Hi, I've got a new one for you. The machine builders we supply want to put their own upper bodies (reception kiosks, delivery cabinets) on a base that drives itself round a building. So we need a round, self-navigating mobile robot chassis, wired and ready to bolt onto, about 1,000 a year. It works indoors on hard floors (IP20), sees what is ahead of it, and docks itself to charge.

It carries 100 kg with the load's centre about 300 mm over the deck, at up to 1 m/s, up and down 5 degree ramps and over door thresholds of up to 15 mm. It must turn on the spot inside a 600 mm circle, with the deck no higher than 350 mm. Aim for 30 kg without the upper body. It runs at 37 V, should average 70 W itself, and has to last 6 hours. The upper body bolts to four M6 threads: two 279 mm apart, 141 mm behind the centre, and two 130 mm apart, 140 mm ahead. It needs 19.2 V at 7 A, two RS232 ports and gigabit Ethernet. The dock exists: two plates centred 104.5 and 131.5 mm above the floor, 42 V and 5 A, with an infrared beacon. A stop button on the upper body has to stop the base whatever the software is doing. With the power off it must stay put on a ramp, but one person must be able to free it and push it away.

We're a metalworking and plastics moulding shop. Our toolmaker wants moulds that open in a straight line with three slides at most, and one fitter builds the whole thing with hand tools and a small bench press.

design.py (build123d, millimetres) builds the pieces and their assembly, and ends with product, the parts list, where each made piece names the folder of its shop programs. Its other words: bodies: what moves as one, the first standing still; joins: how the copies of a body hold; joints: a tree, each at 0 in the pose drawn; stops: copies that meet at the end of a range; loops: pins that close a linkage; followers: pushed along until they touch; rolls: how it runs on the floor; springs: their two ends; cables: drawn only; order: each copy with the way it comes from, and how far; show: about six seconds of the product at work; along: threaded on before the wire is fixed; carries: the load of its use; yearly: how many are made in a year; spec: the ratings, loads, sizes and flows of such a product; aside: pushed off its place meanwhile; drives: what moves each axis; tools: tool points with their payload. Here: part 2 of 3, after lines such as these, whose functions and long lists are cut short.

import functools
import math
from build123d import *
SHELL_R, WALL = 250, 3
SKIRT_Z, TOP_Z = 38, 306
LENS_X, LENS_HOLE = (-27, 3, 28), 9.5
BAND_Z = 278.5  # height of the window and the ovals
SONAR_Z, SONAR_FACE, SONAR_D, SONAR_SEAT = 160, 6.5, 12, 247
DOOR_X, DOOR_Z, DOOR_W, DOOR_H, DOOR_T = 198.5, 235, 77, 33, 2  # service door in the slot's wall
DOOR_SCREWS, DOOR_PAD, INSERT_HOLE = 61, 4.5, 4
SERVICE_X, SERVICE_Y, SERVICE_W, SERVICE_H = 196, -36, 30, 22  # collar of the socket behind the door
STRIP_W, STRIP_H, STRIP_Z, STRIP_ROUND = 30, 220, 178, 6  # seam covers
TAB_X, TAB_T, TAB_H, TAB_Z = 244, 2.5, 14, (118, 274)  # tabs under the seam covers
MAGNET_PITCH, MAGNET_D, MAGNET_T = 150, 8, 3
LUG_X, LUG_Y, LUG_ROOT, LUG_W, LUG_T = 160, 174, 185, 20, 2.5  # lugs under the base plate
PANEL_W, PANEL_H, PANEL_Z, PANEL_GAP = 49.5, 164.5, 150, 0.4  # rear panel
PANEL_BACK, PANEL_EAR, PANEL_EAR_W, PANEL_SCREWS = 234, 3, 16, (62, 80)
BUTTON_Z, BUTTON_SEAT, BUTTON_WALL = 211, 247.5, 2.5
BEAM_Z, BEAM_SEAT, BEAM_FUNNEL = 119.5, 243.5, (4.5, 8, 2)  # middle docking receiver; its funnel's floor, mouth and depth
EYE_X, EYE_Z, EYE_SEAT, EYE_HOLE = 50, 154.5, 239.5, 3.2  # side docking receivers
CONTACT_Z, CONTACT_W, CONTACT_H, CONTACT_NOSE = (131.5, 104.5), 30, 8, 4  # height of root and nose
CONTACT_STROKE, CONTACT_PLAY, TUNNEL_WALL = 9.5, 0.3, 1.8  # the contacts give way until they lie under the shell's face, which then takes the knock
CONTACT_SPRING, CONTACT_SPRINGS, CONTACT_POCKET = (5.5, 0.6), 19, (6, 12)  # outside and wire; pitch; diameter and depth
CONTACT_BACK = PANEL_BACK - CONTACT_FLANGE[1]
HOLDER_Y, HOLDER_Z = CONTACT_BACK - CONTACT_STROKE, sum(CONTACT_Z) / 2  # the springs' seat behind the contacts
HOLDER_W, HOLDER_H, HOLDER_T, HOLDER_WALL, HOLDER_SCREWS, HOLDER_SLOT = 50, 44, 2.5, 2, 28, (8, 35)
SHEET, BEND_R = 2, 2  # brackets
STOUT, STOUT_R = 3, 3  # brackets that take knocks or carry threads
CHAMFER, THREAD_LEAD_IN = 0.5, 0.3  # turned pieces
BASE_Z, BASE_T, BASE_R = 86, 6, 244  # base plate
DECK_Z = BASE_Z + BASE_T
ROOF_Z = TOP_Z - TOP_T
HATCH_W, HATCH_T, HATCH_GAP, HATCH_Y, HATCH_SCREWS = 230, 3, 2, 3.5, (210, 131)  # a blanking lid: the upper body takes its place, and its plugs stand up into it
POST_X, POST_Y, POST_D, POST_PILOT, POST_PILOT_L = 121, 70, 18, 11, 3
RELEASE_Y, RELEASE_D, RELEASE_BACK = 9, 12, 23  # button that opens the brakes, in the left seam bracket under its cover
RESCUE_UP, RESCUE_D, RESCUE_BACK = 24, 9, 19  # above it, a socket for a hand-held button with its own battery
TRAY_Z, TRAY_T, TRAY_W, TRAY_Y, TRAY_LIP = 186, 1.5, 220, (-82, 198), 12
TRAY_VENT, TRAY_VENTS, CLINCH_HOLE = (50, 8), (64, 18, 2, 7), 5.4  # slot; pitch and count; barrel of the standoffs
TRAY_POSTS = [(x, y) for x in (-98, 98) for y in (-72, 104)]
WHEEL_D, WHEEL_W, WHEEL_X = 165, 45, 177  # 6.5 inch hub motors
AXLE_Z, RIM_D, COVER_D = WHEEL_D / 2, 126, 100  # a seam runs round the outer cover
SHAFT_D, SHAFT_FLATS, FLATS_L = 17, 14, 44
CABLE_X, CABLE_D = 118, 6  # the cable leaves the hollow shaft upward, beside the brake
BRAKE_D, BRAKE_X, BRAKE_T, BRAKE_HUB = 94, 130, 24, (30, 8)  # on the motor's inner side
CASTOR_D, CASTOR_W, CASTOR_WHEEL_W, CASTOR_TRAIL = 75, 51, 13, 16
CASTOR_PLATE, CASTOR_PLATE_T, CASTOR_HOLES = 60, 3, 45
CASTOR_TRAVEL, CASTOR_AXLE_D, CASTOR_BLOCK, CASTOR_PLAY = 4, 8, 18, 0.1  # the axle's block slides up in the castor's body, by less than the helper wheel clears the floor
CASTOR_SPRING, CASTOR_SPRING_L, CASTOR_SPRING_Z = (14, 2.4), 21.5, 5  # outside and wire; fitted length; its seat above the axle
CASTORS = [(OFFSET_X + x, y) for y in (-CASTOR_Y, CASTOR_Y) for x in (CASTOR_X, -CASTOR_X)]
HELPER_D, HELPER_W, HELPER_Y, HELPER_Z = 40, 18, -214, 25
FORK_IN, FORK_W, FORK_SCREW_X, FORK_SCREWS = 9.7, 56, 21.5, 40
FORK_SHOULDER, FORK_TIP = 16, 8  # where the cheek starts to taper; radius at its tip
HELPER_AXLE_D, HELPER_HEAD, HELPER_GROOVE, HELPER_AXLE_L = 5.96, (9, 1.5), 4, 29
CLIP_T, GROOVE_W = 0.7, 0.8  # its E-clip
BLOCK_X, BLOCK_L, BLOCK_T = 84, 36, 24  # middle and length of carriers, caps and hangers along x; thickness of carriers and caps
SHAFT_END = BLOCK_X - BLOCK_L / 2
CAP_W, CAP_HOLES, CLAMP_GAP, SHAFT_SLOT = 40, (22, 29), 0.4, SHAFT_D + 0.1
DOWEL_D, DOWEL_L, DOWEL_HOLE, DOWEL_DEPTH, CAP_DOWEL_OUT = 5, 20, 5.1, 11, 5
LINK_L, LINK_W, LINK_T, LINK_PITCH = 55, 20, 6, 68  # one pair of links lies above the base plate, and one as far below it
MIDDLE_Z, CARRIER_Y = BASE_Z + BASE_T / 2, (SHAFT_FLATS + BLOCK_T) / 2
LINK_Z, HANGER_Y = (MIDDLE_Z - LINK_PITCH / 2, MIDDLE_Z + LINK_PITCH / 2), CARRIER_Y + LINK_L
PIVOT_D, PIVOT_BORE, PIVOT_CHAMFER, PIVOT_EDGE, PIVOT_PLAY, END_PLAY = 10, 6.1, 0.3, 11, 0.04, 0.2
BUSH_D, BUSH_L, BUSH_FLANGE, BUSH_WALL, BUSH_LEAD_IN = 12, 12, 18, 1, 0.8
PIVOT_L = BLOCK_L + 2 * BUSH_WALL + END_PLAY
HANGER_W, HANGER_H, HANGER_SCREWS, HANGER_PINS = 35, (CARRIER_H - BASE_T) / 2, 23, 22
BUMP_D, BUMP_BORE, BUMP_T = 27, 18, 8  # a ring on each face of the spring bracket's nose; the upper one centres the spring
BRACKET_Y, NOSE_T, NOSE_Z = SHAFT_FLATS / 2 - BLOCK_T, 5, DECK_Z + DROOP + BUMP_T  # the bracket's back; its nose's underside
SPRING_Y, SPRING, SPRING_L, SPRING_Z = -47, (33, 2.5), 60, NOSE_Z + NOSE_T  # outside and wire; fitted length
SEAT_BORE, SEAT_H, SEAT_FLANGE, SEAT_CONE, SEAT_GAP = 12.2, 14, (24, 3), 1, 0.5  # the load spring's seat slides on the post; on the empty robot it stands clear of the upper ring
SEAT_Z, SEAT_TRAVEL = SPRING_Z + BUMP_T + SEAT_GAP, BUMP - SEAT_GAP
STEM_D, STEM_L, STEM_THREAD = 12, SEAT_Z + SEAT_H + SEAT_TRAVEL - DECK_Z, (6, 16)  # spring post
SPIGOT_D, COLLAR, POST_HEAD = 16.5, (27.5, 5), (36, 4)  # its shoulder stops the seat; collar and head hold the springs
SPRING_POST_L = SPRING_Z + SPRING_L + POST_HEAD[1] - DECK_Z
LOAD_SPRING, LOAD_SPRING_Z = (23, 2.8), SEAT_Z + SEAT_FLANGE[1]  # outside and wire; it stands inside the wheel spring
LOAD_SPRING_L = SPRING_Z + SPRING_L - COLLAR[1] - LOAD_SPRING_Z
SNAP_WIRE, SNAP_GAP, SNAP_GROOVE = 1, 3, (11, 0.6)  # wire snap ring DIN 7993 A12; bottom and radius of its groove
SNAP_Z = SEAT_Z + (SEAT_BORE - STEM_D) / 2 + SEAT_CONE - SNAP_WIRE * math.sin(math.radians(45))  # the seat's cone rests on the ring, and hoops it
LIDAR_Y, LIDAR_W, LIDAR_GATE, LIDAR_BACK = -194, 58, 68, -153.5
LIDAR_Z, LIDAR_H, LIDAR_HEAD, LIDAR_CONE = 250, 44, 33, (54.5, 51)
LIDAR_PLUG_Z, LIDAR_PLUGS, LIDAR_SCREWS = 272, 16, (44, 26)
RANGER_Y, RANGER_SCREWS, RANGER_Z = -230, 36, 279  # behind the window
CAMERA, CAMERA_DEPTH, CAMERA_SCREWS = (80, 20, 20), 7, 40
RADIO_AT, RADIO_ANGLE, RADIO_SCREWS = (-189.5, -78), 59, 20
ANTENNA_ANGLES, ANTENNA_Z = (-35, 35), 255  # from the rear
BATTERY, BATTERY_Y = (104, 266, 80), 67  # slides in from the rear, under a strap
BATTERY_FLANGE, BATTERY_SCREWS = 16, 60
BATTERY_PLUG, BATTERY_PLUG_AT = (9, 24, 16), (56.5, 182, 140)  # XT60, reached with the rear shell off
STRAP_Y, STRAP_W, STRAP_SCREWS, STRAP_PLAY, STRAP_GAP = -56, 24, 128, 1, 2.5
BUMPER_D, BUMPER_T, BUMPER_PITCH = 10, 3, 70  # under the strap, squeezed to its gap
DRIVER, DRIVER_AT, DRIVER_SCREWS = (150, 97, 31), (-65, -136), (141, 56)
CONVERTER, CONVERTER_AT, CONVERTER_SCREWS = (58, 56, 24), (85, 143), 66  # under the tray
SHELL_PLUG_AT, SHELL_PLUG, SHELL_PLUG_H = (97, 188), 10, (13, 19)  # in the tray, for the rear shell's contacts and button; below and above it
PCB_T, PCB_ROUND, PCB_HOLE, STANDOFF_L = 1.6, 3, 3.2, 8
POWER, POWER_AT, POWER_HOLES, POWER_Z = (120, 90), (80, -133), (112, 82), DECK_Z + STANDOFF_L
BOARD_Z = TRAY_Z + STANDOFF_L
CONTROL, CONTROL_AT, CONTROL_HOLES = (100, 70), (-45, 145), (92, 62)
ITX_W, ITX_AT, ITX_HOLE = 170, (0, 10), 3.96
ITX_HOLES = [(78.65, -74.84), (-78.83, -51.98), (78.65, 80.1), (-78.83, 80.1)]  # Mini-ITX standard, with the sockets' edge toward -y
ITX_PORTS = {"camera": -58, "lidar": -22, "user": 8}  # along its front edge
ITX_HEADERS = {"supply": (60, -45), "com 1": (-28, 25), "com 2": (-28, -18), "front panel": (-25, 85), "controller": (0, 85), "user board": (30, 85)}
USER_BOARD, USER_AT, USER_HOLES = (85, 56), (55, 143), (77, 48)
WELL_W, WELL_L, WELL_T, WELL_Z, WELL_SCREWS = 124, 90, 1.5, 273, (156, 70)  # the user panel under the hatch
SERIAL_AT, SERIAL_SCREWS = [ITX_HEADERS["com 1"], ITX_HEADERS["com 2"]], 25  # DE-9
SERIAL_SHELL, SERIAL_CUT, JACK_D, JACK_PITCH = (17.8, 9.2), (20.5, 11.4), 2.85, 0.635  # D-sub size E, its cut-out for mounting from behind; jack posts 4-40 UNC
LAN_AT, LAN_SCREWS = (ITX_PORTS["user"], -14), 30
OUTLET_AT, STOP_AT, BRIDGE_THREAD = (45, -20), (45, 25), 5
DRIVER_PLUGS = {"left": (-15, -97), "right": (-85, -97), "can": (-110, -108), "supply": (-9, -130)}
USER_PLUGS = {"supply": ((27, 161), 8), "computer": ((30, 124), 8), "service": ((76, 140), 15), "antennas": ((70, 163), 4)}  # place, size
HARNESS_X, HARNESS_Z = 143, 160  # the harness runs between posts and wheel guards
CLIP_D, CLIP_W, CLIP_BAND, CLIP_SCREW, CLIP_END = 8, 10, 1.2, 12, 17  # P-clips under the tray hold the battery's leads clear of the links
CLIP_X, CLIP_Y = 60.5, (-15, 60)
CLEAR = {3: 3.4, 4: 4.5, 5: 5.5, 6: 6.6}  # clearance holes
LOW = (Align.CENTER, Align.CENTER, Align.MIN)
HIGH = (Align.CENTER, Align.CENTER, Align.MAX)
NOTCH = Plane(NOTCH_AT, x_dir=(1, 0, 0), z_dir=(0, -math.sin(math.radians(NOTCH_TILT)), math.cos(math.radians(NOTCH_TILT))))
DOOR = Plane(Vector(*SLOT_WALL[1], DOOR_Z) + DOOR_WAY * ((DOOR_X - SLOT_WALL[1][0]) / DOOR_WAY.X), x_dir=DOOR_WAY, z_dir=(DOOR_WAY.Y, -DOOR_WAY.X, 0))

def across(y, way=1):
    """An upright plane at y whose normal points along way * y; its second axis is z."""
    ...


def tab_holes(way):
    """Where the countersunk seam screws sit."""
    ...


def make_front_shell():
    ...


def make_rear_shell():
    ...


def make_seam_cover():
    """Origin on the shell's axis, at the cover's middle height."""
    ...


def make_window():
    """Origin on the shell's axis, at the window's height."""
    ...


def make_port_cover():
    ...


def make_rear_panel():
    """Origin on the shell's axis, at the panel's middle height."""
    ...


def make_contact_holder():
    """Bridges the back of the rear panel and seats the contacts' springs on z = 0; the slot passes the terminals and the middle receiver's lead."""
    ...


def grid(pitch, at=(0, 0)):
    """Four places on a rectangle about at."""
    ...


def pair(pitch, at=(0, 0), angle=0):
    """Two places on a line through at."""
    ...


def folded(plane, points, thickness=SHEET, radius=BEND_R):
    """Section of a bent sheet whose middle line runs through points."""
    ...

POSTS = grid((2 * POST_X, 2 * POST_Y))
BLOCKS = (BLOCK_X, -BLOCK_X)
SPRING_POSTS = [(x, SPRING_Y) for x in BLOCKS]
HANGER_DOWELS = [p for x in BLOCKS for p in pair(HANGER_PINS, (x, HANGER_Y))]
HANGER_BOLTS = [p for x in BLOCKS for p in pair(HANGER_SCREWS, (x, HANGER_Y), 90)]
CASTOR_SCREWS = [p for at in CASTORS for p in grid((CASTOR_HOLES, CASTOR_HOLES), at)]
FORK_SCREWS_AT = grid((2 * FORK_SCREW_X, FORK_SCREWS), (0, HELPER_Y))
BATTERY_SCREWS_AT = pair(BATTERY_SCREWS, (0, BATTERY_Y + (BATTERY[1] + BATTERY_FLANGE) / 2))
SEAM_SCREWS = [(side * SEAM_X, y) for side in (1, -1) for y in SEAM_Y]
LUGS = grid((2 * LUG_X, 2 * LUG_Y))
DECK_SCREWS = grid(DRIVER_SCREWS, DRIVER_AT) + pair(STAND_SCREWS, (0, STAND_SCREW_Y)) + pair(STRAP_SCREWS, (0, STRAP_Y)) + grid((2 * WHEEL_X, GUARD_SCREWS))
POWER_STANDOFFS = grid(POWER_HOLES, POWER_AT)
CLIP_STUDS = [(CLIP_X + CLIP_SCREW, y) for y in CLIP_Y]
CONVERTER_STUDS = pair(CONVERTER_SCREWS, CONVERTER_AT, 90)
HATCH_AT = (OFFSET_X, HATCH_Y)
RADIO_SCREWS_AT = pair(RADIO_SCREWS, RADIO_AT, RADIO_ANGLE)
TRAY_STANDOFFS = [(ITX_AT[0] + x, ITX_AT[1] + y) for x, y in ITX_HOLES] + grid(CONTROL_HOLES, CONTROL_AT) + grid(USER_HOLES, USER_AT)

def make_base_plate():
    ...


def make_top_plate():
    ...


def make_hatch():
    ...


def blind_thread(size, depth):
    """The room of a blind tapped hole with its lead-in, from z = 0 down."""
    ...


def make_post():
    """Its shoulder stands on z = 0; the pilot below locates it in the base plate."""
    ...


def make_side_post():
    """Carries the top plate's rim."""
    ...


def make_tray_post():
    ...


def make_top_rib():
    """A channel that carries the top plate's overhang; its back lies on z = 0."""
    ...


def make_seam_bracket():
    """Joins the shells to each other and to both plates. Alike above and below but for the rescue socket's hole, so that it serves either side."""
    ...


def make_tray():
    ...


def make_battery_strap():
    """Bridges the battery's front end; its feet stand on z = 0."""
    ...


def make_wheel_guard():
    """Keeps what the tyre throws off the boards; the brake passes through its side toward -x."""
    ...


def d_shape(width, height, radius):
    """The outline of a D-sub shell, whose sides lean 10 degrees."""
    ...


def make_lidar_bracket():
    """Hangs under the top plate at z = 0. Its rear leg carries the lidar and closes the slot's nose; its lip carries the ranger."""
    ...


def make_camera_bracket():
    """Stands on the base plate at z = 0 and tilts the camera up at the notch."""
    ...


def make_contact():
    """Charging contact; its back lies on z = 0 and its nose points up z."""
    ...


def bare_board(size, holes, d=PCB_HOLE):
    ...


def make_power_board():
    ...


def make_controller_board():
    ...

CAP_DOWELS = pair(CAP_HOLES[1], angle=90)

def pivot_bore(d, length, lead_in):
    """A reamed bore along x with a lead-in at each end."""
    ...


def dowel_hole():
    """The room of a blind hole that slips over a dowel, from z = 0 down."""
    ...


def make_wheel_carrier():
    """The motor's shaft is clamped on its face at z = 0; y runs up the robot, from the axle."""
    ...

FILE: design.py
def make_clamp_cap():
    """Clamps the motor's shaft by its flats on the carrier, whose face lies on z = 0."""
    with BuildPart() as cap:
        with Locations((0, 0, CLAMP_GAP)):
            Box(BLOCK_L, CAP_W, BLOCK_T - CLAMP_GAP, align=LOW)
        Box(BLOCK_L, SHAFT_SLOT, SHAFT_FLATS, align=LOW, mode=Mode.SUBTRACT)
        with Locations(*grid(CAP_HOLES)):
            Hole(CLEAR[6] / 2)
        with Locations(*[Location((x, y, CLAMP_GAP), (180, 0, 0)) for x, y in CAP_DOWELS]):
            add(dowel_hole(), mode=Mode.SUBTRACT)
    return cap.part


def make_hanger():
    """Carries the rear pivot of a pair of links. Two of them clamp the base plate between their feet; the foot lies on z = 0."""
    with BuildPart() as hanger:
        Box(BLOCK_L, HANGER_W, HANGER_H, align=HIGH)
        with Locations((0, 0, PIVOT_EDGE - HANGER_H)):
            add(pivot_bore(BUSH_D, BLOCK_L, BUSH_LEAD_IN), mode=Mode.SUBTRACT)
        with Locations(*pair(HANGER_SCREWS, angle=90)):
            Hole(CLEAR[6] / 2)
        with Locations(*pair(HANGER_PINS)):
            add(dowel_hole(), mode=Mode.SUBTRACT)
    return hanger.part


def make_link():
    """Plain at one end and tapped M6 at the other. Two lie head to tail; the pivot bolts draw them onto the sleeves, which makes one stiff frame of them."""
    with BuildPart() as link:
        with BuildSketch():
            SlotCenterToCenter(LINK_L, LINK_W)
            for place, d in zip(pair(LINK_L), (PIVOT_BORE, 6)):
                with Locations(place):
                    Circle(d / 2, mode=Mode.SUBTRACT)
        extrude(amount=LINK_T)
    return link.part


def make_pivot_sleeve():
    with BuildPart() as sleeve:
        Cylinder((PIVOT_D - PIVOT_PLAY) / 2, PIVOT_L, align=LOW)
        chamfer(sleeve.edges().filter_by(GeomType.CIRCLE), PIVOT_CHAMFER)
        Hole(PIVOT_BORE / 2)
    return sleeve.part


def make_spring_bracket():
    """Screwed on with the clamp cap; the spring stands on its nose. x = 0 is its middle, y and z are the robot's."""
    leg, nose = BRACKET_Y - NOSE_T / 2, NOSE_Z + NOSE_T / 2
    with BuildPart() as bracket:
        extrude(folded(Plane.YZ, [(leg, AXLE_Z - CAP_W / 2 - 2), (leg, nose), (SPRING_Y, nose)], NOSE_T, NOSE_T), amount=BLOCK_L / 2, both=True)
        with Locations((0, SPRING_Y, nose)):
            Cylinder(BLOCK_L / 2, NOSE_T)
            Hole(BUMP_BORE / 2)
        with Locations(*[across(leg) * Location(p) for p in grid(CAP_HOLES, (0, AXLE_Z))]):
            Hole(CLEAR[6] / 2, NOSE_T)
    return bracket.part


def make_spring_post():
    """Its stem stands on the base plate at z = 0 and passes through the bracket's nose; its head holds the wheel spring down, and its collar the load spring."""
    head = SPRING_POST_L - POST_HEAD[1]
    with BuildPart() as post:
        Cylinder(STEM_D / 2, STEM_L, align=LOW)
        chamfer(post.edges().sort_by(Axis.Z)[0], CHAMFER)
        with Locations((0, 0, head)):
            Cylinder(SPIGOT_D / 2, head - STEM_L, align=HIGH)
            Cylinder(COLLAR[0] / 2, COLLAR[1], align=HIGH)
            Cylinder(POST_HEAD[0] / 2, POST_HEAD[1], align=LOW)
        for z, size in ((STEM_L, CHAMFER), (head - COLLAR[1], 2 * CHAMFER)):
            chamfer(post.edges().filter_by(GeomType.CIRCLE).filter_by_position(Axis.Z, z, z).sort_by(SortBy.RADIUS)[-1], size)
        with Locations((0, 0, SNAP_Z - DECK_Z)):
            Torus(SNAP_GROOVE[0] / 2 + SNAP_GROOVE[1], SNAP_GROOVE[1], mode=Mode.SUBTRACT)
        with Locations(Location((0, 0, 0), (180, 0, 0))):
            add(blind_thread(*STEM_THREAD), mode=Mode.SUBTRACT)
    return post.part


def make_spring_seat():
    """Carries the load spring on its flange; the upper bump ring lifts it by its underside at z = 0."""
    with BuildPart() as seat:
        Cylinder(SEAT_FLANGE[0] / 2, SEAT_FLANGE[1], align=LOW)
        Cylinder(SPIGOT_D / 2, SEAT_H, align=LOW)
        chamfer(seat.edges().sort_by(Axis.Z)[-1], CHAMFER)
        with Locations(Location((0, 0, 0), (180, 0, 0))):
            CounterSinkHole(SEAT_BORE / 2, SEAT_BORE / 2 + SEAT_CONE, counter_sink_angle=90)
    return seat.part


def ring(outer, inner, height):
    with BuildPart() as tube:
        with BuildSketch():
            Circle(outer / 2)
            Circle(inner / 2, mode=Mode.SUBTRACT)
        extrude(amount=height)
    return tube.part


def make_wheel_spring():
    return ring(SPRING[0], SPRING[0] - 2 * SPRING[1], SPRING_L)


def make_load_spring():
    return ring(LOAD_SPRING[0], LOAD_SPRING[0] - 2 * LOAD_SPRING[1], LOAD_SPRING_L)


def make_contact_spring():
    return ring(CONTACT_SPRING[0], CONTACT_SPRING[0] - 2 * CONTACT_SPRING[1], CONTACT_STROKE + CONTACT_POCKET[1])


def make_bump_ring():
    return ring(BUMP_D, BUMP_BORE, BUMP_T)


def make_helper_cheek():
    """One side of the helper wheel's fork; it hangs from z = 0, and x = 0 is the wheel's middle."""
    axle, x = HELPER_Z - BASE_Z, FORK_IN + STOUT / 2
    with BuildPart() as cheek:
        extrude(folded(Plane.XZ, [(FORK_SCREW_X + 8, -STOUT / 2), (x, -STOUT / 2), (x, axle - 2 * FORK_TIP)], STOUT, STOUT_R), amount=FORK_W / 2, both=True)
        with BuildSketch(Plane.YZ) as blade:
            half = [(FORK_TIP - 1, axle - FORK_TIP), (FORK_W / 2, -FORK_SHOULDER), (FORK_W / 2, STOUT)]
            Polygon(*half, *[(-y, z) for y, z in half[::-1]], align=None)
            fillet(blade.vertices().group_by(Axis.Y)[0], FORK_TIP)
            with Locations((0, axle)):
                Circle(3.1, mode=Mode.SUBTRACT)
        extrude(amount=FORK_W, mode=Mode.INTERSECT)
        with Locations(*pair(FORK_SCREWS, (FORK_SCREW_X, 0), 90)):
            Hole(CLEAR[5] / 2, 2 * STOUT)
    return cheek.part


HELPER_CLIP = 2 * (FORK_IN + STOUT) + 0.6  # 0.6 of end play for bends and powder coat


def make_helper_axle():
    """The head's underside lies on z = 0."""
    with BuildPart() as axle:
        Cylinder(HELPER_AXLE_D / 2, HELPER_AXLE_L, align=LOW)
        chamfer(axle.edges().sort_by(Axis.Z)[-1], CHAMFER)
        Cylinder(HELPER_HEAD[0] / 2, HELPER_HEAD[1], align=HIGH)
        with BuildSketch(Plane.XY.offset(HELPER_CLIP)):
            Circle(HELPER_AXLE_D)
            Circle(HELPER_GROOVE / 2, mode=Mode.SUBTRACT)
        extrude(amount=GROOVE_W, mode=Mode.SUBTRACT)
    return axle.part


# ======== Bought units ========
def make_hub_stator():
    """Hollow shaft, wound core and encoder board of a hub motor; z runs inward from the wheel's middle."""
    with BuildPart() as stator:
        with Locations((0, 0, -18)):
            Cylinder(SHAFT_D / 2, WHEEL_X - SHAFT_END + 18, align=LOW)
        chamfer(stator.edges().sort_by(Axis.Z)[-1], 0.8)
        with Locations(*[(x, y, WHEEL_X - SHAFT_END) for x, y in pair(SHAFT_FLATS + 4, angle=90)]):
            Box(SHAFT_D, 4, FLATS_L, align=HIGH, mode=Mode.SUBTRACT)
        Cylinder(11, 18)
        Cylinder(36, 5)
        with BuildSketch():
            Circle(53)
            Circle(33, mode=Mode.SUBTRACT)
            with PolarLocations(47, 27):
                Rectangle(14, 3, mode=Mode.SUBTRACT)
        extrude(amount=12, both=True)
        with Locations((0, 0, 5)):
            Cylinder(26, PCB_T, align=LOW)
        Cylinder(4, WHEEL_X - CABLE_X + 4, align=LOW, mode=Mode.SUBTRACT)
        with Locations(Location((0, 0, WHEEL_X - CABLE_X), (0, 90, 0))):
            Cylinder(CABLE_D / 2 + 0.2, SHAFT_D, align=LOW, mode=Mode.SUBTRACT)
    return stator.part


def make_hub_rotor():
    """Magnet drum with both covers; the inner one has the hub that drives the brake's disc."""
    half, rim = WHEEL_W / 2, RIM_D / 2
    with BuildPart() as rotor:
        with BuildSketch(Plane.XZ):
            Polygon((0, -half), (24, -half), (28, 3 - half), (rim - 8, 3 - half), (rim - 5, -half), (rim, -half), (rim, half), (rim - 5, half), (rim - 8, half - 3), (28, half - 3), (24, half), (8.6, half),
                    (8.6, 19.1), (17.5, 19.1), (17.5, 9), (21, 9), (22, 16), (rim - 6.5, 16), (rim - 6.5, -16), (22, -16), (21, -9), (17.5, -9), (17.5, -19.1), (0, -19.1), align=None)
        revolve(axis=Axis.Z)
        with Locations((0, 0, 3 - half)):
            add(ring(COVER_D + 2, COVER_D, 1), mode=Mode.SUBTRACT)
        with Locations((0, 0, half)):
            add(ring(BRAKE_HUB[0], SHAFT_D + 0.2, BRAKE_HUB[1]))
        with BuildSketch():
            with PolarLocations(rim - 7.8, 30):
                Rectangle(3, 10)
        extrude(amount=12, both=True)
    return rotor.part


def make_hub_brake():
    """Coil, springs and disc in one housing, fast on the motor's shaft; z = 0 is its face toward the wheel."""
    with BuildPart() as brake:
        Cylinder(BRAKE_D / 2, BRAKE_T, align=LOW)
        chamfer(brake.edges().filter_by(GeomType.CIRCLE), 1)
        Cylinder(BRAKE_HUB[0] / 2 + 0.3, BRAKE_HUB[1], align=LOW, mode=Mode.SUBTRACT)
        Hole(SHAFT_D / 2)
    return brake.part


def make_hub_tyre():
    with BuildPart() as tyre:
        with BuildSketch(Plane.XZ) as section:
            with Locations((RIM_D / 2, 0)):
                Rectangle((WHEEL_D - RIM_D) / 2, WHEEL_W, align=(Align.MIN, Align.CENTER))
            fillet(section.vertices().group_by(Axis.X)[-1], 18)
        revolve(axis=Axis.Z)
    return tyre.part


def make_hub_bearing():
    return ring(35, SHAFT_D + 0.06, 10)


def make_castor_plate():
    """Plate, ball race and pin; the plate's top lies on z = 0."""
    with BuildPart() as plate:
        with BuildSketch():
            RectangleRounded(CASTOR_PLATE, CASTOR_PLATE, 5)
            with GridLocations(CASTOR_HOLES, CASTOR_HOLES, 2, 2):
                Circle(CLEAR[5] / 2, mode=Mode.SUBTRACT)
        extrude(amount=-CASTOR_PLATE_T)
        Cylinder(20, 6, align=HIGH)
        Cylinder(12, 9, align=HIGH)  # the race lies between the wheels, which rise past it
        Cylinder(5, 36, align=HIGH)
    return plate.part


def make_castor_body():
    """Swivels between the two wheels, which trail toward -y. Its two halves, which shut axle and spring in, are drawn as one"""
    axle, gap = CASTOR_D / 2 - BASE_Z, CASTOR_W - 2 * CASTOR_WHEEL_W
    with BuildPart() as body:
        with BuildSketch(Plane.YZ):
            with Locations((-CASTOR_TRAIL, axle)):
                Circle(29.5)
            with Locations((0, -9.05)):
                Rectangle(26, 36, align=(Align.CENTER, Align.MAX))
        extrude(amount=gap / 2 - 0.3, both=True)
        with BuildSketch(Plane.YZ):
            with Locations((-CASTOR_TRAIL, axle + CASTOR_TRAVEL / 2)):
                SlotCenterToCenter(CASTOR_TRAVEL, CASTOR_AXLE_D + 4 * CASTOR_PLAY, rotation=90)
        extrude(amount=gap / 2, both=True, mode=Mode.SUBTRACT)
        with Locations((0, -CASTOR_TRAIL, axle + CASTOR_TRAVEL / 2)):  # the block's guide, whose floor and roof stop it
            Box(CASTOR_BLOCK + 2 * CASTOR_PLAY, CASTOR_BLOCK + 2 * CASTOR_PLAY, CASTOR_BLOCK + CASTOR_TRAVEL, mode=Mode.SUBTRACT)
        with Locations((0, -CASTOR_TRAIL, axle + CASTOR_SPRING_Z)):
            Cylinder(CASTOR_SPRING[0] / 2 + 0.5, CASTOR_SPRING_L, align=LOW, mode=Mode.SUBTRACT)
        Cylinder(5.05, 36.2, align=HIGH, mode=Mode.SUBTRACT)
    return body.part


def make_castor_axle():
    """Lies along x; the spring stands in a cup in its block."""
    with BuildPart() as axle:
        Box(CASTOR_BLOCK, CASTOR_BLOCK, CASTOR_BLOCK)
        Cylinder(CASTOR_AXLE_D / 2, CASTOR_W - 8, rotation=(0, 90, 0))
        with Locations((0, 0, CASTOR_SPRING_Z)):
            Cylinder(CASTOR_SPRING[0] / 2 + 0.5, CASTOR_BLOCK, align=LOW, mode=Mode.SUBTRACT)
    return axle.part


def make_castor_spring():
    return ring(CASTOR_SPRING[0], CASTOR_SPRING[0] - 2 * CASTOR_SPRING[1], CASTOR_SPRING_L)


def make_castor_wheel():
    """Its inner face lies on z = 0."""
    with BuildPart() as wheel:
        Cylinder(CASTOR_D / 2, CASTOR_WHEEL_W, align=LOW)
        fillet(wheel.edges().filter_by(GeomType.CIRCLE), 4)
        with BuildSketch(Plane.XY.offset(CASTOR_WHEEL_W)):  # groove between tread and hub cap
            Circle(CASTOR_D / 2 - 4.5)
            Circle(CASTOR_D / 2 - 6, mode=Mode.SUBTRACT)
        extrude(amount=-1, mode=Mode.SUBTRACT)
        Cylinder(CASTOR_AXLE_D / 2 + 0.05, CASTOR_WHEEL_W - 3.8, align=LOW, mode=Mode.SUBTRACT)
    return wheel.part


def make_helper_wheel():
    with BuildPart() as wheel:
        Cylinder(HELPER_D / 2, HELPER_W)
        fillet(wheel.edges().filter_by(GeomType.CIRCLE), 1)
        Cylinder(5, HELPER_W + 0.6)
        Hole(3)
    return wheel.part


def make_lidar():
    """Hangs head down; z = 0 is where the tinted cone meets the body, on the scan axis."""
    with BuildPart() as lidar:
        with BuildSketch():
            with Locations((0, -LIDAR_W / 2)):
                RectangleRounded(LIDAR_W, LIDAR_BACK - LIDAR_Y + LIDAR_W / 2, 2, align=(Align.CENTER, Align.MIN))
        extrude(amount=LIDAR_H)
        Cylinder(10.05, 16.1, align=LOW, mode=Mode.SUBTRACT)
        with Locations(across(LIDAR_BACK - LIDAR_Y) * Location((0, LIDAR_PLUG_Z - LIDAR_Z))):
            with GridLocations(LIDAR_PLUGS, 0, 2, 1):  # Ethernet and supply sockets
                Cylinder(5, STOUT, align=LOW)
            with GridLocations(*LIDAR_SCREWS, 2, 2):
                Cylinder(1.5, 6, align=HIGH, mode=Mode.SUBTRACT)
    return lidar.part


def make_lidar_cone():
    with BuildPart() as cone:
        Cone(LIDAR_CONE[1] / 2, LIDAR_CONE[0] / 2, LIDAR_HEAD, align=HIGH)
        fillet(cone.edges().sort_by(Axis.Z)[0], 1.5)
        Cone(LIDAR_CONE[1] / 2 - 2, LIDAR_CONE[0] / 2 - 2, LIDAR_HEAD - 2, align=HIGH, mode=Mode.SUBTRACT)
    return cone.part


def make_lidar_rotor():
    """Scan motor's rotor with the slanted mirror."""
    with BuildPart() as rotor:
        with Locations((0, 0, -0.1)):
            Cylinder(14, LIDAR_HEAD - 2.2, align=HIGH)
        split(bisect_by=Plane((0, 0, -LIDAR_HEAD / 2 - 1), z_dir=(0, 1, 1)), keep=Keep.TOP)
        with Locations((0, 0, -0.1)):
            Cylinder(10, 16.1, align=LOW)
    return rotor.part


def make_camera():
    """Depth camera; z is the way it looks, and z = 0 its front."""
    with BuildPart() as camera:
        Box(*CAMERA, align=HIGH)
        fillet(camera.edges().filter_by(Axis.X), 2)
        with Locations(*[(x, 0) for x in LENS_X]):
            Cylinder(LENS_HOLE / 2 + 1, CAMERA_DEPTH - WALL - 1, align=LOW)
        with Locations(*[(x, y, -CAMERA[2]) for x, y in pair(CAMERA_SCREWS)]):
            Cylinder(1.5, 6, align=LOW, mode=Mode.SUBTRACT)
    return camera.part


def make_ranger():
    with BuildPart() as ranger:
        with BuildSketch():
            SlotCenterToCenter(RANGER_SCREWS, 8)
            with Locations(*pair(RANGER_SCREWS)):
                Circle(1.6, mode=Mode.SUBTRACT)
        extrude(amount=3)
        Box(28, 14, 10, align=LOW)
        with Locations(*pair(14)):
            Cylinder(5, 13, align=LOW)
    return ranger.part


def make_sonar():
    with BuildPart() as sonar:
        Cylinder(SONAR_D / 2 - 0.05, 12, align=HIGH)
        Cylinder(SONAR_FACE / 2 - 0.2, WALL - 0.3, align=LOW)
    return sonar.part


def make_dock_receiver():
    with BuildPart() as receiver:
        Cylinder(1.5, 4.4, align=LOW)
        fillet(receiver.edges().sort_by(Axis.Z)[-1], 1.2)
        Cylinder(2.5, 4, align=HIGH)
    return receiver.part


def make_radio():
    with BuildPart() as radio:
        Box(44, 26, 14, align=HIGH)
        fillet(radio.edges().filter_by(Axis.Z), 3)
        with Locations(*pair(RADIO_SCREWS)):
            Cylinder(1.5, 7, align=HIGH, mode=Mode.SUBTRACT)
    return radio.part


def make_antenna():
    """Adhesive strip on the rear shell's inner face; origin on the shell's axis."""
    with BuildPart() as antenna:
        with BuildSketch(Plane.YZ.rotated((0, 0, -1.5))):
            with Locations((SHELL_R - WALL - 0.05, 0)):
                Rectangle(1, 60, align=(Align.MAX, Align.CENTER))
        revolve(axis=Axis.Z, revolution_arc=3)
    return antenna.part


def make_battery():
    """Cased pack with a flange at its rear end."""
    with BuildPart() as battery:
        Box(*BATTERY, align=LOW)
        fillet(battery.edges().group_by(Axis.Z)[-1] + battery.edges().filter_by(Axis.Z), 3)
        with BuildSketch():
            with Locations((0, BATTERY[1] / 2)):
                RectangleRounded(BATTERY_SCREWS + BATTERY_FLANGE, 2 * BATTERY_FLANGE, 5)
            with Locations(*[(x, y - BATTERY_Y) for x, y in BATTERY_SCREWS_AT]):
                Circle(CLEAR[5] / 2, mode=Mode.SUBTRACT)
        extrude(amount=SHEET)
        with Locations(Vector(BATTERY_PLUG_AT) - (0, BATTERY_Y, DECK_Z)):
            Box(*BATTERY_PLUG)
    return battery.part


def make_bumper():
    """Self-adhesive; it hangs from z = 0."""
    with BuildPart() as bumper:
        Cone(0.42 * BUMPER_D, BUMPER_D / 2, BUMPER_T, align=HIGH)
    return bumper.part

def make_driver():
    """Dual-channel servo driver, with its plugs for the motors, the supply and CAN on top."""
    with BuildPart() as driver:
        Box(*DRIVER[:2], 2, align=LOW)
        Box(DRIVER[0] - 18, *DRIVER[1:], align=LOW)
        with Locations(*[(x - DRIVER_AT[0], y - DRIVER_AT[1], DRIVER[2]) for x, y in DRIVER_PLUGS.values()]):
            Box(16, 14, 8, align=LOW)
        with Locations((-8, -14, DRIVER[2])):
            with GridLocations(8, 0, 13, 1):
                Box(4, 56, 6, align=HIGH, mode=Mode.SUBTRACT)
        with Locations(*grid(DRIVER_SCREWS)):
            Hole(CLEAR[4] / 2)
    return driver.part


def make_converter():
    with BuildPart() as converter:
        Box(*CONVERTER, align=LOW)
        with Locations((0, 0, CONVERTER[2])):
            with GridLocations(0, 6, 1, 5):
                Box(CONVERTER[0], 3, 6, align=HIGH, mode=Mode.SUBTRACT)
        with BuildSketch():
            SlotCenterToCenter(CONVERTER_SCREWS, 12, rotation=90)
            with Locations(*pair(CONVERTER_SCREWS, angle=90)):
                Circle(CLEAR[4] / 2, mode=Mode.SUBTRACT)
        extrude(amount=2)
    return converter.part


def make_computer():
    with BuildPart() as computer:
        add(bare_board((ITX_W, ITX_W), ITX_HOLES, ITX_HOLE))
        with Locations((0, 0, PCB_T)):
            with Locations(*[(x, -ITX_W / 2) for x in (*ITX_PORTS.values(), 34)]):  # USB and RJ45 sockets
                Box(18, 22, 16, align=(Align.CENTER, Align.MIN, Align.MIN))
            with Locations(*[(x - ITX_AT[0], y - ITX_AT[1]) for x, y in ITX_HEADERS.values()]):
                Box(16, 9, 9, align=LOW)
            with Locations((-60, 15)):  # memory and disk
                with GridLocations(0, 72, 1, 2):
                    Box(24, 50, 6, align=LOW)
    return computer.part


def make_cooler():
    with BuildPart() as cooler:
        Box(60, 60, 20, align=LOW)
        with Locations((0, 0, 4)):
            with GridLocations(5, 0, 11, 1):
                Box(3, 60, 16, align=LOW, mode=Mode.SUBTRACT)
        with BuildSketch(Plane.XY.offset(20)):  # fan
            RectangleRounded(60, 60, 4)
            Circle(28, mode=Mode.SUBTRACT)
            Circle(11)
            with PolarLocations(19, 7):
                Rectangle(22, 3, rotation=25)
        extrude(amount=10)
    return cooler.part


def make_user_board():
    with BuildPart() as board:
        add(bare_board(USER_BOARD, grid(USER_HOLES)))
        with Locations((0, 0, PCB_T)):
            with Locations((-6, 0)):
                Box(22, 22, 7, align=LOW)
            for (x, y), height in USER_PLUGS.values():
                with Locations((x - USER_AT[0], y - USER_AT[1])):
                    Box(height, height, height, align=LOW)
    return board.part


def socket_back(screws, thread, body):
    """What lies behind the panel at z = 0: a body, and a flange with two threads along x."""
    with BuildPart() as back:
        with BuildSketch():
            RectangleRounded(screws + 6, body[1], 1.5)
            with Locations(*pair(screws)):
                Circle(thread / 2, mode=Mode.SUBTRACT)
        extrude(amount=-4)
        Box(*body, align=HIGH)
    return back.part


def make_serial_socket():
    """Male DE-9."""
    with BuildPart() as socket:
        add(socket_back(SERIAL_SCREWS, JACK_D, (19, 12.5, 12)))
        with BuildSketch():
            add(d_shape(*SERIAL_SHELL, 3))
            offset(amount=-0.44, mode=Mode.SUBTRACT)
            for y, pins in ((-1.42, 5), (1.42, 4)):
                with Locations((0, y)):
                    with GridLocations(2.74, 0, pins, 1):
                        Circle(0.5)
        extrude(amount=6)
    return socket.part


def make_jack_post():
    """Holds a DE-9 to the panel at z = 0, and takes the plug's thumbscrew."""
    with BuildPart() as post:
        with BuildSketch():
            RegularPolygon(2.375, 6, major_radius=False, rotation=30)
        extrude(amount=4.8)
        Cylinder(JACK_D / 2, 6, align=HIGH)
        with Locations((0, 0, 1)):
            Cylinder(JACK_D / 2, 4, align=LOW, mode=Mode.SUBTRACT)
    return post.part


def make_lan_socket():
    with BuildPart() as socket:
        add(socket_back(LAN_SCREWS, 3, (20, 20, 18)))
        with BuildSketch():
            RectangleRounded(17.4, 16.4, 2.5)
            RectangleRounded(15.4, 14.4, 1.5, mode=Mode.SUBTRACT)
        extrude(amount=6)
    return socket.part


def make_shell_plug():
    """A latching pair, plugged; the fixed half snaps into the tray, whose top lies on z = 0."""
    half, low = SHELL_PLUG / 2, -SHELL_PLUG_H[0]
    with BuildPart() as plug:
        with Locations((0, 0, low)):
            Box(SHELL_PLUG, SHELL_PLUG - 3, sum(SHELL_PLUG_H), align=LOW)
        Box(SHELL_PLUG, SHELL_PLUG + 4, 1.5, align=LOW)
        with Locations((0, 0, 1.5)):
            Box(SHELL_PLUG, SHELL_PLUG, 9, align=LOW)
        with BuildSketch(Plane.YZ):  # two springy ears with barbs
            Polygon((half - 0.8, 0), (half - 0.8, -7), (half, -7), (half + 0.7, -TRAY_T), (half, -TRAY_T), (half, 0), align=None)
            mirror(about=Plane.YZ)
        extrude(amount=3, both=True)
    return plug.part


def make_round_socket(thread, front, flange, back, pins):
    """GX panel socket; its flange lies behind the panel at z = 0."""
    with BuildPart() as socket:
        Cylinder(thread / 2, front, align=LOW)
        with Locations((0, 0, 1)):
            Cylinder(thread / 2 - 1.3, front, align=LOW, mode=Mode.SUBTRACT)
        Cylinder(thread / 2 + 1.5, flange, align=HIGH)
        Cylinder(thread / 2, back, align=HIGH)
        with PolarLocations(0.225 * thread, pins):
            Cylinder(0.8, front - 2, align=LOW)
    return socket.part


def make_stop_bridge():
    """Closes the stop loop until the upper body's button is plugged in."""
    with BuildPart() as plug:
        Cylinder(7.5, 16, align=LOW)
        chamfer(plug.edges().sort_by(Axis.Z)[-1], 1.5)
        Cylinder(6, BRIDGE_THREAD, align=LOW, mode=Mode.SUBTRACT)
    return plug.part


def make_service_socket():
    """RJ45 and USB; z is the way it faces, and z = 0 its flange."""
    with BuildPart() as socket:
        with BuildSketch():
            RectangleRounded(SERVICE_W - 0.4, SERVICE_H - 0.4, 2)
        extrude(amount=10, both=True)
        Box(SERVICE_W + 4, SERVICE_H + 4, 2, align=HIGH)
        with Locations((-5, 0, 10)):
            Box(12, 10, 12, align=HIGH, mode=Mode.SUBTRACT)
        with Locations((8, 0, 10)):
            Box(5, 12.5, 9, align=HIGH, mode=Mode.SUBTRACT)
    return socket.part


def make_button_body():
    with BuildPart() as body:
        Cylinder(11, 2, align=LOW)
        chamfer(body.edges().sort_by(Axis.Z)[-1], 0.8)
        Cylinder(9.5, 16, align=HIGH)
        Cylinder(8.5, 30, align=HIGH)
        with GridLocations(4.75, 0, 3, 1):
            Box(0.5, 2.8, 37, align=HIGH)
        with Locations((0, 0, -3)):
            Cylinder(7.3, 9, align=LOW, mode=Mode.SUBTRACT)
    return body.part


def make_button_cap():
    with BuildPart() as cap:
        with Locations((0, 0, -0.5)):
            Cylinder(7.25, 2.8, align=LOW)
        fillet(cap.edges().sort_by(Axis.Z)[-1], 0.25)
    return cap.part


def make_release_body():
    with BuildPart() as body:
        Cylinder(7, 1.5, align=LOW)
        chamfer(body.edges().sort_by(Axis.Z)[-1], 0.8)
        Cylinder(RELEASE_D / 2, 12, align=HIGH)
        Cylinder(5, RELEASE_BACK - 5, align=HIGH)
        with GridLocations(5, 0, 2, 1):
            Box(0.5, 2.2, RELEASE_BACK, align=HIGH)
        with Locations((0, 0, -2.6)):
            Cylinder(4.6, 9, align=LOW, mode=Mode.SUBTRACT)
    return body.part


def make_release_cap():
    with BuildPart() as cap:
        with Locations((0, 0, -1)):
            Cylinder(4.5, 2.8, align=LOW)
        fillet(cap.edges().sort_by(Axis.Z)[-1], 0.25)
    return cap.part


def make_rescue_socket():
    """Takes the hand-held button's plug; its flange stands on z = 0."""
    with BuildPart() as socket:
        Cylinder(5.5, 1.2, align=LOW)
        chamfer(socket.edges().sort_by(Axis.Z)[-1], 0.4)
        Cylinder(RESCUE_D / 2, 12, align=HIGH)
        Cylinder(3.5, RESCUE_BACK - 4, align=HIGH)
        with Locations((0, 0, -7.8)):
            Cylinder(3.2, 10, align=LOW, mode=Mode.SUBTRACT)
        with GridLocations(3, 0, 2, 1):
            Cylinder(0.5, RESCUE_BACK, align=HIGH)
    return socket.part


def make_terminal():
    """Ring terminal, angled; the ring lies on z = 0 and the barrel stands beside it."""
    with BuildPart() as terminal:
        with BuildSketch():
            with Locations((0, -3)):
                SlotCenterToCenter(6, 6, rotation=90)
            Circle(1.6, mode=Mode.SUBTRACT)
        extrude(amount=0.8)
        with Locations((0, -6.5)):
            Cylinder(2.2, 11, align=LOW)
    return terminal.part


def make_harness_clamp():
    """Grips a post on the z axis; the harness runs through its loop along y."""
    with BuildPart() as clamp:
        add(ring(POST_D + 4, POST_D, 12).moved(Location((0, 0, -6))))
        with BuildSketch(Plane.XZ):
            with Locations((HARNESS_X - POST_X, 0)):
                RectangleRounded(15, 34, 5)
                RectangleRounded(11, 30, 3, mode=Mode.SUBTRACT)
            with Locations((POST_D / 2 + 3.5, 0)):
                Rectangle(6, 8)
        extrude(amount=4, both=True)
    return clamp.part


def make_p_clip():
    """Its legs lie on z = 0 and point along x; the cable runs along y."""
    r = CLIP_D / 2 + CLIP_BAND
    with BuildPart() as clip:
        with BuildSketch(Plane.XZ):
            Rectangle(CLIP_END, 2 * CLIP_BAND, align=(Align.MIN, Align.MIN))
            with Locations((0, r)):
                Circle(r)
                Circle(CLIP_D / 2, mode=Mode.SUBTRACT)
        extrude(amount=CLIP_W / 2, both=True)
        fillet(clip.edges().filter_by(Axis.Z).group_by(Axis.X)[-1], 0.4 * CLIP_W)
        with Locations((CLIP_SCREW, 0)):
            Hole(2.2)
    return clip.part


# ======== Standard fasteners ========
def make_screw(kind, d, length):
    """The head bears on z = 0 (a countersunk one ends there), and the shank points down."""
    with BuildPart() as screw:
        Cylinder(d / 2, length, align=HIGH)
        chamfer(screw.edges().sort_by(Axis.Z)[0], 0.1 * d)
        top = 0
        if kind == "ISO10642":
            Cone(d / 2, 1.12 * d, 0.62 * d, align=HIGH)
        else:
            across_head, top = {"ISO4762": ({5: 8.5, 6: 10, 8: 13}.get(d), d), "ISO7380": ((1.9 if d < 6 else 1.75) * d, 0.55 * d), "TAPPING": (5.5, 2.4)}[kind]
            Cylinder(across_head / 2, top, align=LOW)
            fillet(screw.edges().sort_by(Axis.Z)[-1], 0.1 * d if kind == "ISO4762" else 0.8 * top)
        with BuildSketch(Plane.XY.offset(top)):
            RegularPolygon((0.4 if kind == "ISO4762" else 0.31) * d, 6, major_radius=False)
        extrude(amount=-0.4 * d, mode=Mode.SUBTRACT)
    return screw.part


def make_nut(d, flats, height, z=0, collar=0):
    """Stands on z; a lock nut has a collar with a nylon ring."""
    with BuildPart() as nut:
        with BuildSketch(Plane.XY.offset(z)):
            RegularPolygon(flats / 2, 6, major_radius=False)
        extrude(amount=height)
        if collar:
            with Locations((0, 0, z + height)):
                Cone(0.47 * flats, 0.4 * flats, collar, align=LOW)
        Hole(d / 2)
    return nut.part


def make_e_clip(groove, outer):
    with BuildPart() as clip:
        with BuildSketch():
            Circle(outer / 2)
            Circle(groove / 2, mode=Mode.SUBTRACT)
            Rectangle(outer, 0.85 * groove, align=(Align.MIN, Align.CENTER), mode=Mode.SUBTRACT)
        extrude(amount=CLIP_T)
    return clip.part


def make_snap_ring():
    """As it sits in its groove; the wire's middle lies on z = 0."""
    gap = math.degrees(2 * math.asin(SNAP_GAP / STEM_D))
    with BuildPart() as snap:
        Torus(STEM_D / 2, SNAP_WIRE / 2, major_angle=360 - gap, rotation=(0, 0, gap / 2))
    return snap.part


def make_rod(d, length):
    """Dowels, magnets and studs, from z = 0 up (down, for a negative length)."""
    with BuildPart() as rod:
        Cylinder(d / 2, abs(length), align=LOW if length > 0 else HIGH)
        chamfer(rod.edges().filter_by(GeomType.CIRCLE), 0.2 if abs(length) < d else 0.5)
    return rod.part


def make_insert():
    with BuildPart() as insert:
        Cylinder(2, 4, align=HIGH)
        Hole(1.5)
    return insert.part


def make_bush():
    """The flange's underside lies on z = 0."""
    with BuildPart() as bush:
        Cylinder(BUSH_D / 2, BUSH_L - BUSH_WALL, align=HIGH)
        chamfer(bush.edges().sort_by(Axis.Z)[0], 0.3)
        Cylinder(BUSH_FLANGE / 2, BUSH_WALL, align=LOW)
        Hole(PIVOT_D / 2)
    return bush.part


def make_hexagon_standoff():
    with BuildPart() as standoff:
        with BuildSketch():
            RegularPolygon(2.75, 6, major_radius=False, rotation=30)
        extrude(amount=STANDOFF_L)
        Cylinder(1.5, 6, align=HIGH)
        with Locations((0, 0, 2)):
            Cylinder(1.5, 6, align=LOW, mode=Mode.SUBTRACT)
    return standoff.part


# ======== Assembly ========
def above(places, z):
    return [Location((x, y, z)) for x, y in places]


def below(places, z):
    return [Location((x, y, z), (180, 0, 0)) for x, y in places]


def on(plane, places):
    return [plane * Location(p) for p in places]


SIDES = {"left": Location(), "right": Location((0, 0, 0), (0, 0, 180))}  # the robot's left is +x
HUBS = [side * Location((WHEEL_X, 0, AXLE_Z), (0, -90, 0)) for side in SIDES.values()]
CARRIERS = [across(SHAFT_FLATS / 2, -1) * Location((x, AXLE_Z)) for x in BLOCKS]
ARMS = [(way, z) for way in (1, -1) for z in LINK_Z]  # the pairs of links: left lower, left upper, right lower, right upper
PIVOTS = [(way, y, z) for way, z in ARMS for y in (CARRIER_Y, HANGER_Y)]
CASTOR_AXLES = [(x, y - CASTOR_TRAIL) for x, y in CASTORS]
CASTOR_WHEELS = [(x + way * (CASTOR_W / 2 - CASTOR_WHEEL_W), y, way) for x, y in CASTOR_AXLES for way in (-1, 1)]
CAMERA_FACE = NOTCH.offset(-CAMERA_DEPTH)
BUTTON = across(BUTTON_SEAT) * Location((0, BUTTON_Z))
RELEASE = Plane.YZ.offset(TAB_X) * Location((RELEASE_Y, (ROOF_Z + DECK_Z) / 2), 90)
RESCUE = Location((0, 0, RESCUE_UP)) * RELEASE
TERMINALS = [across(CONTACT_BACK, -1) * Location((0, z), turn) for z, turn in zip(CONTACT_Z, (0, 180))]
CONTACT_SEATS = [p for z in CONTACT_Z for p in pair(CONTACT_SPRINGS, (0, z))]
STRIPS = [Location((0, 0, STRIP_Z), (0, turn, 0)) for turn in (0, 180)]
FLOOR_Z = WELL_Z - WELL_T


def pivot(way, y, z, out, facing=1):
    """A place on a pivot's axis on the side way. It faces outward or inward, and lies that way by out from the middle of the blocks."""
    return Plane((way * (BLOCK_X + facing * out), y, z), x_dir=(0, facing, 0), z_dir=(way * facing, 0, 0)).location


if __name__ == "__main__":
    seam_cover, post, tray_post, top_rib, seam_bracket = make_seam_cover(), make_post(), make_tray_post(), make_top_rib(), make_seam_bracket()
    wheel_carrier, cap, hanger, bush, bump_ring = make_wheel_carrier(), make_clamp_cap(), make_hanger(), make_bush(), make_bump_ring()
    link, sleeve, spring_bracket, spring_post = make_link(), make_pivot_sleeve(), make_spring_bracket(), make_spring_post()
    wheel_spring, contact_spring, load_spring, spring_seat, snap_ring = make_wheel_spring(), make_contact_spring(), make_load_spring(), make_spring_seat(), make_snap_ring()
    guard, cheek, contact, bumper, jack_post = make_wheel_guard(), make_helper_cheek(), make_contact(), make_bumper(), make_jack_post()
    stator, rotor, tyre, bearing, brake = make_hub_stator(), make_hub_rotor(), make_hub_tyre(), make_hub_bearing(), make_hub_brake()
    castor_plate, castor_body, castor_axle, castor_spring, castor_wheel = make_castor_plate(), make_castor_body(), make_castor_axle(), make_castor_spring(), make_castor_wheel()
    sonar, receiver, antenna, serial, terminal, harness_clamp = make_sonar(), make_dock_receiver(), make_antenna(), make_serial_socket(), make_terminal(), make_harness_clamp()
    screw, washer, nut, e_clip, rod = map(functools.cache, (make_screw, ring, make_nut, make_e_clip, make_rod))
    side_post, insert, standoff, p_clip = make_side_post(), make_insert(), make_hexagon_standoff(), make_p_clip()
    assembly = Compound(children=[
        Location((0, 0, BASE_Z)) * make_base_plate(),  # Base plate-1
        Location() * make_front_shell(),  # Front shell-1
        Location() * make_rear_shell(),  # Rear shell-1
        *[p * seam_cover for p in STRIPS],  # Seam cover
        *[s * p * rod(MAGNET_D, MAGNET_T) for s in STRIPS for p in on(Plane.YZ.offset(TAB_X), pair(MAGNET_PITCH, (STRIP_W / 2, 0), 90))],  # Magnet
        Location((0, 0, BAND_Z)) * make_window(),  # Window-1
        DOOR.offset(-DOOR_T) * Location() * make_port_cover(),  # Port cover-1
        *[p * insert for p in on(DOOR.offset(-DOOR_T), pair(DOOR_SCREWS))],  # Insert
        *[p * screw("ISO7380", 3, 6) for p in on(DOOR, pair(DOOR_SCREWS))],  # Cover screw
        across(SERVICE_Y, -1) * Location((SERVICE_X, DOOR_Z)) * make_service_socket(),  # Service socket-1
        Location((0, 0, PANEL_Z)) * make_rear_panel(),  # Rear panel-1
        *[p * screw("TAPPING", 2.9, 9.5) for p in on(across(PANEL_BACK, -1), grid(PANEL_SCREWS, (0, PANEL_Z)))],  # Panel screw
        *[p * contact for p in on(across(CONTACT_BACK), [(0, z) for z in CONTACT_Z])],  # Contact
        *[p * terminal for p in TERMINALS],  # Terminal
        *[p * Location((0, 0, 0.8)) * screw("ISO7380", 3, 6) for p in TERMINALS],  # Terminal screw
        *[Location((x, HOLDER_Y, z), (-90, 0, 0)) * contact_spring for x, z in CONTACT_SEATS],  # Contact spring
        across(HOLDER_Y) * Location((0, HOLDER_Z)) * make_contact_holder(),  # Contact holder-1
        *[p * screw("TAPPING", 2.9, 9.5) for p in on(across(PANEL_BACK - HOLDER_WALL, -1), pair(HOLDER_SCREWS, (0, HOLDER_Z)))],  # Contact screw
        BUTTON * make_button_body(),  # Power button body-1
        BUTTON * make_button_cap(),  # Power button cap-1
        BUTTON * Location((0, 0, 2 - BUTTON_WALL)) * nut(19, 22, 3, -5),  # Power button nut-1
        *[across(way * SONAR_SEAT, way) * Location((0, SONAR_Z)) * sonar for way in (-1, 1)],  # Sonar
        *[p * receiver for p in on(across(BEAM_SEAT), [(0, BEAM_Z)]) + on(across(EYE_SEAT), pair(2 * EYE_X, (0, EYE_Z)))],  # Dock receiver
        *[Location((0, 0, ANTENNA_Z), (0, 0, a)) * antenna for a in ANTENNA_ANGLES],  # Antenna
        *[p * screw("ISO10642", 3, 6) for way in (-1, 1) for p in [h * Location((0, 0, -0.04)) for h in tab_holes(way)]],  # Tab screw
        *[p * washer(9, 4.3, 0.8) for p in below(LUGS, BASE_Z - LUG_T + 0.05)],  # Lug washer
        *[p * screw("ISO7380", 4, 8) for p in below(LUGS, BASE_Z - LUG_T - 0.75)],  # Lug screw
        # frame
        *[p * post for p in above(POSTS, DECK_Z)],  # Post
        *[p * washer(16, 8.4, 1.6) for p in below(POSTS, BASE_Z)],  # Post washer
        *[p * screw("ISO7380", 8, 16) for p in below(POSTS, BASE_Z - 1.6)],  # Post screw
        *[Location((x, y, HARNESS_Z), (0, 0, 180 * (x < 0))) * harness_clamp for x, y in POSTS],  # Harness clamp
        *[p * top_rib for p in above(pair(2 * POST_X), ROOF_Z)],  # Top rib
        *[Location((0, 0, (ROOF_Z + DECK_Z) / 2), (0, turn, 0)) * seam_bracket for turn in (0, 180)],  # Seam bracket
        RELEASE * make_release_body(),  # Release button body-1
        RELEASE * make_release_cap(),  # Release button cap-1
        RELEASE * Location((0, 0, 2 - STOUT)) * nut(RELEASE_D, 14, 3, -5),  # Release button nut-1
        RESCUE * make_rescue_socket(),  # Rescue socket-1
        RESCUE * Location((0, 0, 2 - STOUT)) * nut(RESCUE_D, 11, 2, -4),  # Rescue nut-1
        *[p * side_post for p in above(SEAM_SCREWS, DECK_Z + STOUT)],  # Side post
        *[p * screw("ISO7380", 3, 14) for p in below(SEAM_SCREWS, BASE_Z)],  # Seam screw
        Location((0, 0, ROOF_Z)) * make_top_plate(),  # Top plate-1
        *[p * screw("ISO10642", 5, 16) for p in above(POSTS, TOP_Z - 0.05)],  # Top screw
        *[p * screw("ISO10642", 3, 14) for p in above(SEAM_SCREWS, TOP_Z - 0.04)],  # Rim screw
        *[p * screw("ISO10642", 3, 10) for p in above(RADIO_SCREWS_AT, TOP_Z - 0.04)],  # Radio screw
        Location((*HATCH_AT, TOP_Z + HATCH_GAP)) * make_hatch(),  # Hatch-1
        *[p * washer(6, 3.2, HATCH_GAP) for p in above(grid(HATCH_SCREWS, HATCH_AT), TOP_Z)],  # Hatch spacer
        *[p * screw("ISO10642", 3, 10) for p in above(grid(HATCH_SCREWS, HATCH_AT), TOP_Z + HATCH_GAP + HATCH_T - 0.04)],  # Hatch screw
        # suspension and drive
        *[p * rod(DOWEL_D, DOWEL_L) for p in above(HANGER_DOWELS, MIDDLE_Z - DOWEL_L / 2)],  # Dowel
        *[p * hanger for x in BLOCKS for p in above([(x, HANGER_Y)], BASE_Z) + below([(x, HANGER_Y)], DECK_Z)],  # Hanger
        *[p * screw("ISO4762", 6, 100) for p in below(HANGER_BOLTS, BASE_Z - HANGER_H)],  # Hanger bolt
        *[p * nut(6, 10, 5.2, collar=1.8) for p in above(HANGER_BOLTS, DECK_Z + HANGER_H)],  # Hanger nut
        *[p * wheel_carrier for p in CARRIERS],  # Wheel carrier
        *[p * Location((x, y, CAP_DOWEL_OUT - DOWEL_L)) * rod(DOWEL_D, DOWEL_L) for p in CARRIERS for x, y in CAP_DOWELS],  # Cap dowel
        *[pivot(*at, BLOCK_L / 2, facing) * bush for at in PIVOTS for facing in (-1, 1)],  # Bush
        *[pivot(*at, -PIVOT_L / 2) * sleeve for at in PIVOTS],  # Pivot sleeve
        *[pivot(way, CARRIER_Y + LINK_L / 2, z, PIVOT_L / 2, facing) * link for way, z in ARMS for facing in (-1, 1)],  # Link
        *[pivot(way, y, z, PIVOT_L / 2 + LINK_T, 1 if y == CARRIER_Y else -1) * screw("ISO7380", 6, 50) for way, y, z in PIVOTS],  # Pivot bolt
        *[p * stator for p in HUBS],  # Hub stator
        *[p * rotor for p in HUBS],  # Hub rotor
        *[p * tyre for p in HUBS],  # Hub tyre
        *[p * Location((0, 0, z)) * bearing for p in HUBS for z in (-19.05, 9.05)],  # Hub bearing
        *[p * Location((0, 0, WHEEL_X - BRAKE_X - BRAKE_T)) * brake for p in HUBS],  # Hub brake
        *[p * cap for p in CARRIERS],  # Clamp cap
        *[Location((x, 0, 0)) * spring_bracket for x in BLOCKS],  # Spring bracket
        *[p * Location((x, y, BLOCK_T + NOSE_T)) * screw("ISO4762", 6, 45) for p in CARRIERS for x, y in grid(CAP_HOLES)],  # Cap screw
        *[Location((x, y, z)) * bump_ring for x, y in SPRING_POSTS for z in (SPRING_Z, NOSE_Z - BUMP_T)],  # Bump ring
        *[p * wheel_spring for p in above(SPRING_POSTS, SPRING_Z)],  # Wheel spring
        *[p * spring_post for p in above(SPRING_POSTS, DECK_Z)],  # Spring post
        *[p * load_spring for p in above(SPRING_POSTS, LOAD_SPRING_Z)],  # Load spring
        *[p * spring_seat for p in above(SPRING_POSTS, SEAT_Z)],  # Spring seat
        *[p * snap_ring for p in above(SPRING_POSTS, SNAP_Z)],  # Snap ring
        *[p * screw("ISO4762", 6, 20) for p in below(SPRING_POSTS, BASE_Z)],  # Spring bolt
        *[side * Location((WHEEL_X, 0, DECK_Z)) * guard for side in SIDES.values()],  # Wheel guard
        # castors and helper wheel
        *[p * castor_plate for p in above(CASTORS, BASE_Z)],  # Castor plate
        *[p * castor_body for p in above(CASTORS, BASE_Z)],  # Castor body
        *[p * castor_axle for p in above(CASTOR_AXLES, CASTOR_D / 2)],  # Castor axle
        *[p * castor_spring for p in above(CASTOR_AXLES, CASTOR_D / 2 + CASTOR_SPRING_Z)],  # Castor spring
        *[Location((x, y, CASTOR_D / 2), (0, 90 * way, 0)) * castor_wheel for x, y, way in CASTOR_WHEELS],  # Castor wheel
        *[p * screw("ISO7380", 5, 8) for p in below(CASTOR_SCREWS, BASE_Z - CASTOR_PLATE_T)],  # Castor screw
        *[Location((0, HELPER_Y, BASE_Z)) * side * cheek for side in SIDES.values()],  # Helper cheek
        *[p * screw("ISO7380", 5, 8) for p in below(FORK_SCREWS_AT, BASE_Z - STOUT)],  # Fork screw
        Location((0, HELPER_Y, HELPER_Z), (0, 90, 0)) * make_helper_wheel(),  # Helper wheel-1
        Location((-FORK_IN - STOUT, HELPER_Y, HELPER_Z), (0, 90, 0)) * make_helper_axle(),  # Helper axle-1
        Location((HELPER_CLIP + 0.05 - FORK_IN - STOUT, HELPER_Y, HELPER_Z), (0, -90, 0)) * Location((0, 0, -CLIP_T)) * e_clip(HELPER_GROOVE, 9),  # Helper clip-1
        # supply, on the base plate
        Location((0, BATTERY_Y, DECK_Z)) * make_battery(),  # Battery-1
        *[p * screw("ISO7380", 5, 8) for p in above(BATTERY_SCREWS_AT, DECK_Z + SHEET)],  # Battery screw
        Location((0, STRAP_Y, DECK_Z)) * make_battery_strap(),  # Battery strap-1
        *[p * bumper for p in above(pair(BUMPER_PITCH, (0, STRAP_Y)), DECK_Z + BATTERY[2] + STRAP_GAP)],  # Battery bumper
        Location((*DRIVER_AT, DECK_Z)) * make_driver(),  # Servo driver-1
        *[p * screw("ISO7380", 4, 6) for p in above(DECK_SCREWS, DECK_Z + SHEET)],  # Deck screw
        *[p * standoff for p in above(POWER_STANDOFFS, DECK_Z)],  # Power standoff
        Location((*POWER_AT, POWER_Z)) * make_power_board(),  # Power board-1
        # tray
        *[p * tray_post for p in above(TRAY_POSTS, DECK_Z)],  # Tray post
        Location((0, 0, TRAY_Z)) * make_tray(),  # Tray-1
        *[p * screw("ISO7380", 4, 12) for p in below(TRAY_POSTS, BASE_Z) + above(TRAY_POSTS, TRAY_Z + TRAY_T)],  # Tray screw

        *[p * washer(CLINCH_HOLE, 3, STANDOFF_L) for p in above(TRAY_STANDOFFS, TRAY_Z)],  # Tray standoff
        *[p * rod(4, 10) for p in below(CONVERTER_STUDS, TRAY_Z + TRAY_T)],  # Converter stud
        Location((*CONVERTER_AT, TRAY_Z), (180, 0, 0)) * make_converter(),  # Outlet converter-1
        *[p * nut(4, 7, 3.2, collar=1.8) for p in below(CONVERTER_STUDS, TRAY_Z - SHEET)],  # Converter nut
        *[p * rod(4, 10) for p in below(CLIP_STUDS, TRAY_Z + TRAY_T)],  # Clip stud
        *[p * p_clip for p in below([(CLIP_X, y) for y in CLIP_Y], TRAY_Z)],  # Cable clip
        *[p * nut(4, 7, 3.2, collar=1.8) for p in below(CLIP_STUDS, TRAY_Z - 2 * CLIP_BAND)],  # Clip nut
        Location((*SHELL_PLUG_AT, TRAY_Z + TRAY_T)) * make_shell_plug(),  # Shell plug-1
        Location((*ITX_AT, BOARD_Z)) * make_computer(),  # Computer-1
        Location((30, 25, BOARD_Z + PCB_T)) * make_cooler(),  # Computer cooler-1
        Location((*CONTROL_AT, BOARD_Z)) * make_controller_board(),  # Controller board-1
        Location((*USER_AT, BOARD_Z)) * make_user_board(),  # User board-1
        *[p * screw("ISO7380", 3, 6) for p in above(POWER_STANDOFFS, POWER_Z + PCB_T) + above(TRAY_STANDOFFS, BOARD_Z + PCB_T)],  # Board screw
        # sensors
        Location((0, 0, DECK_Z)) * make_camera_bracket(),  # Camera bracket-1
        CAMERA_FACE * Location() * make_camera(),  # Depth camera-1
        *[CAMERA_FACE * p * screw("ISO7380", 3, 6) for p in below(pair(CAMERA_SCREWS), -CAMERA[2] - SHEET)],  # Camera screw
        Location((0, 0, ROOF_Z)) * make_lidar_bracket(),  # Lidar bracket-1
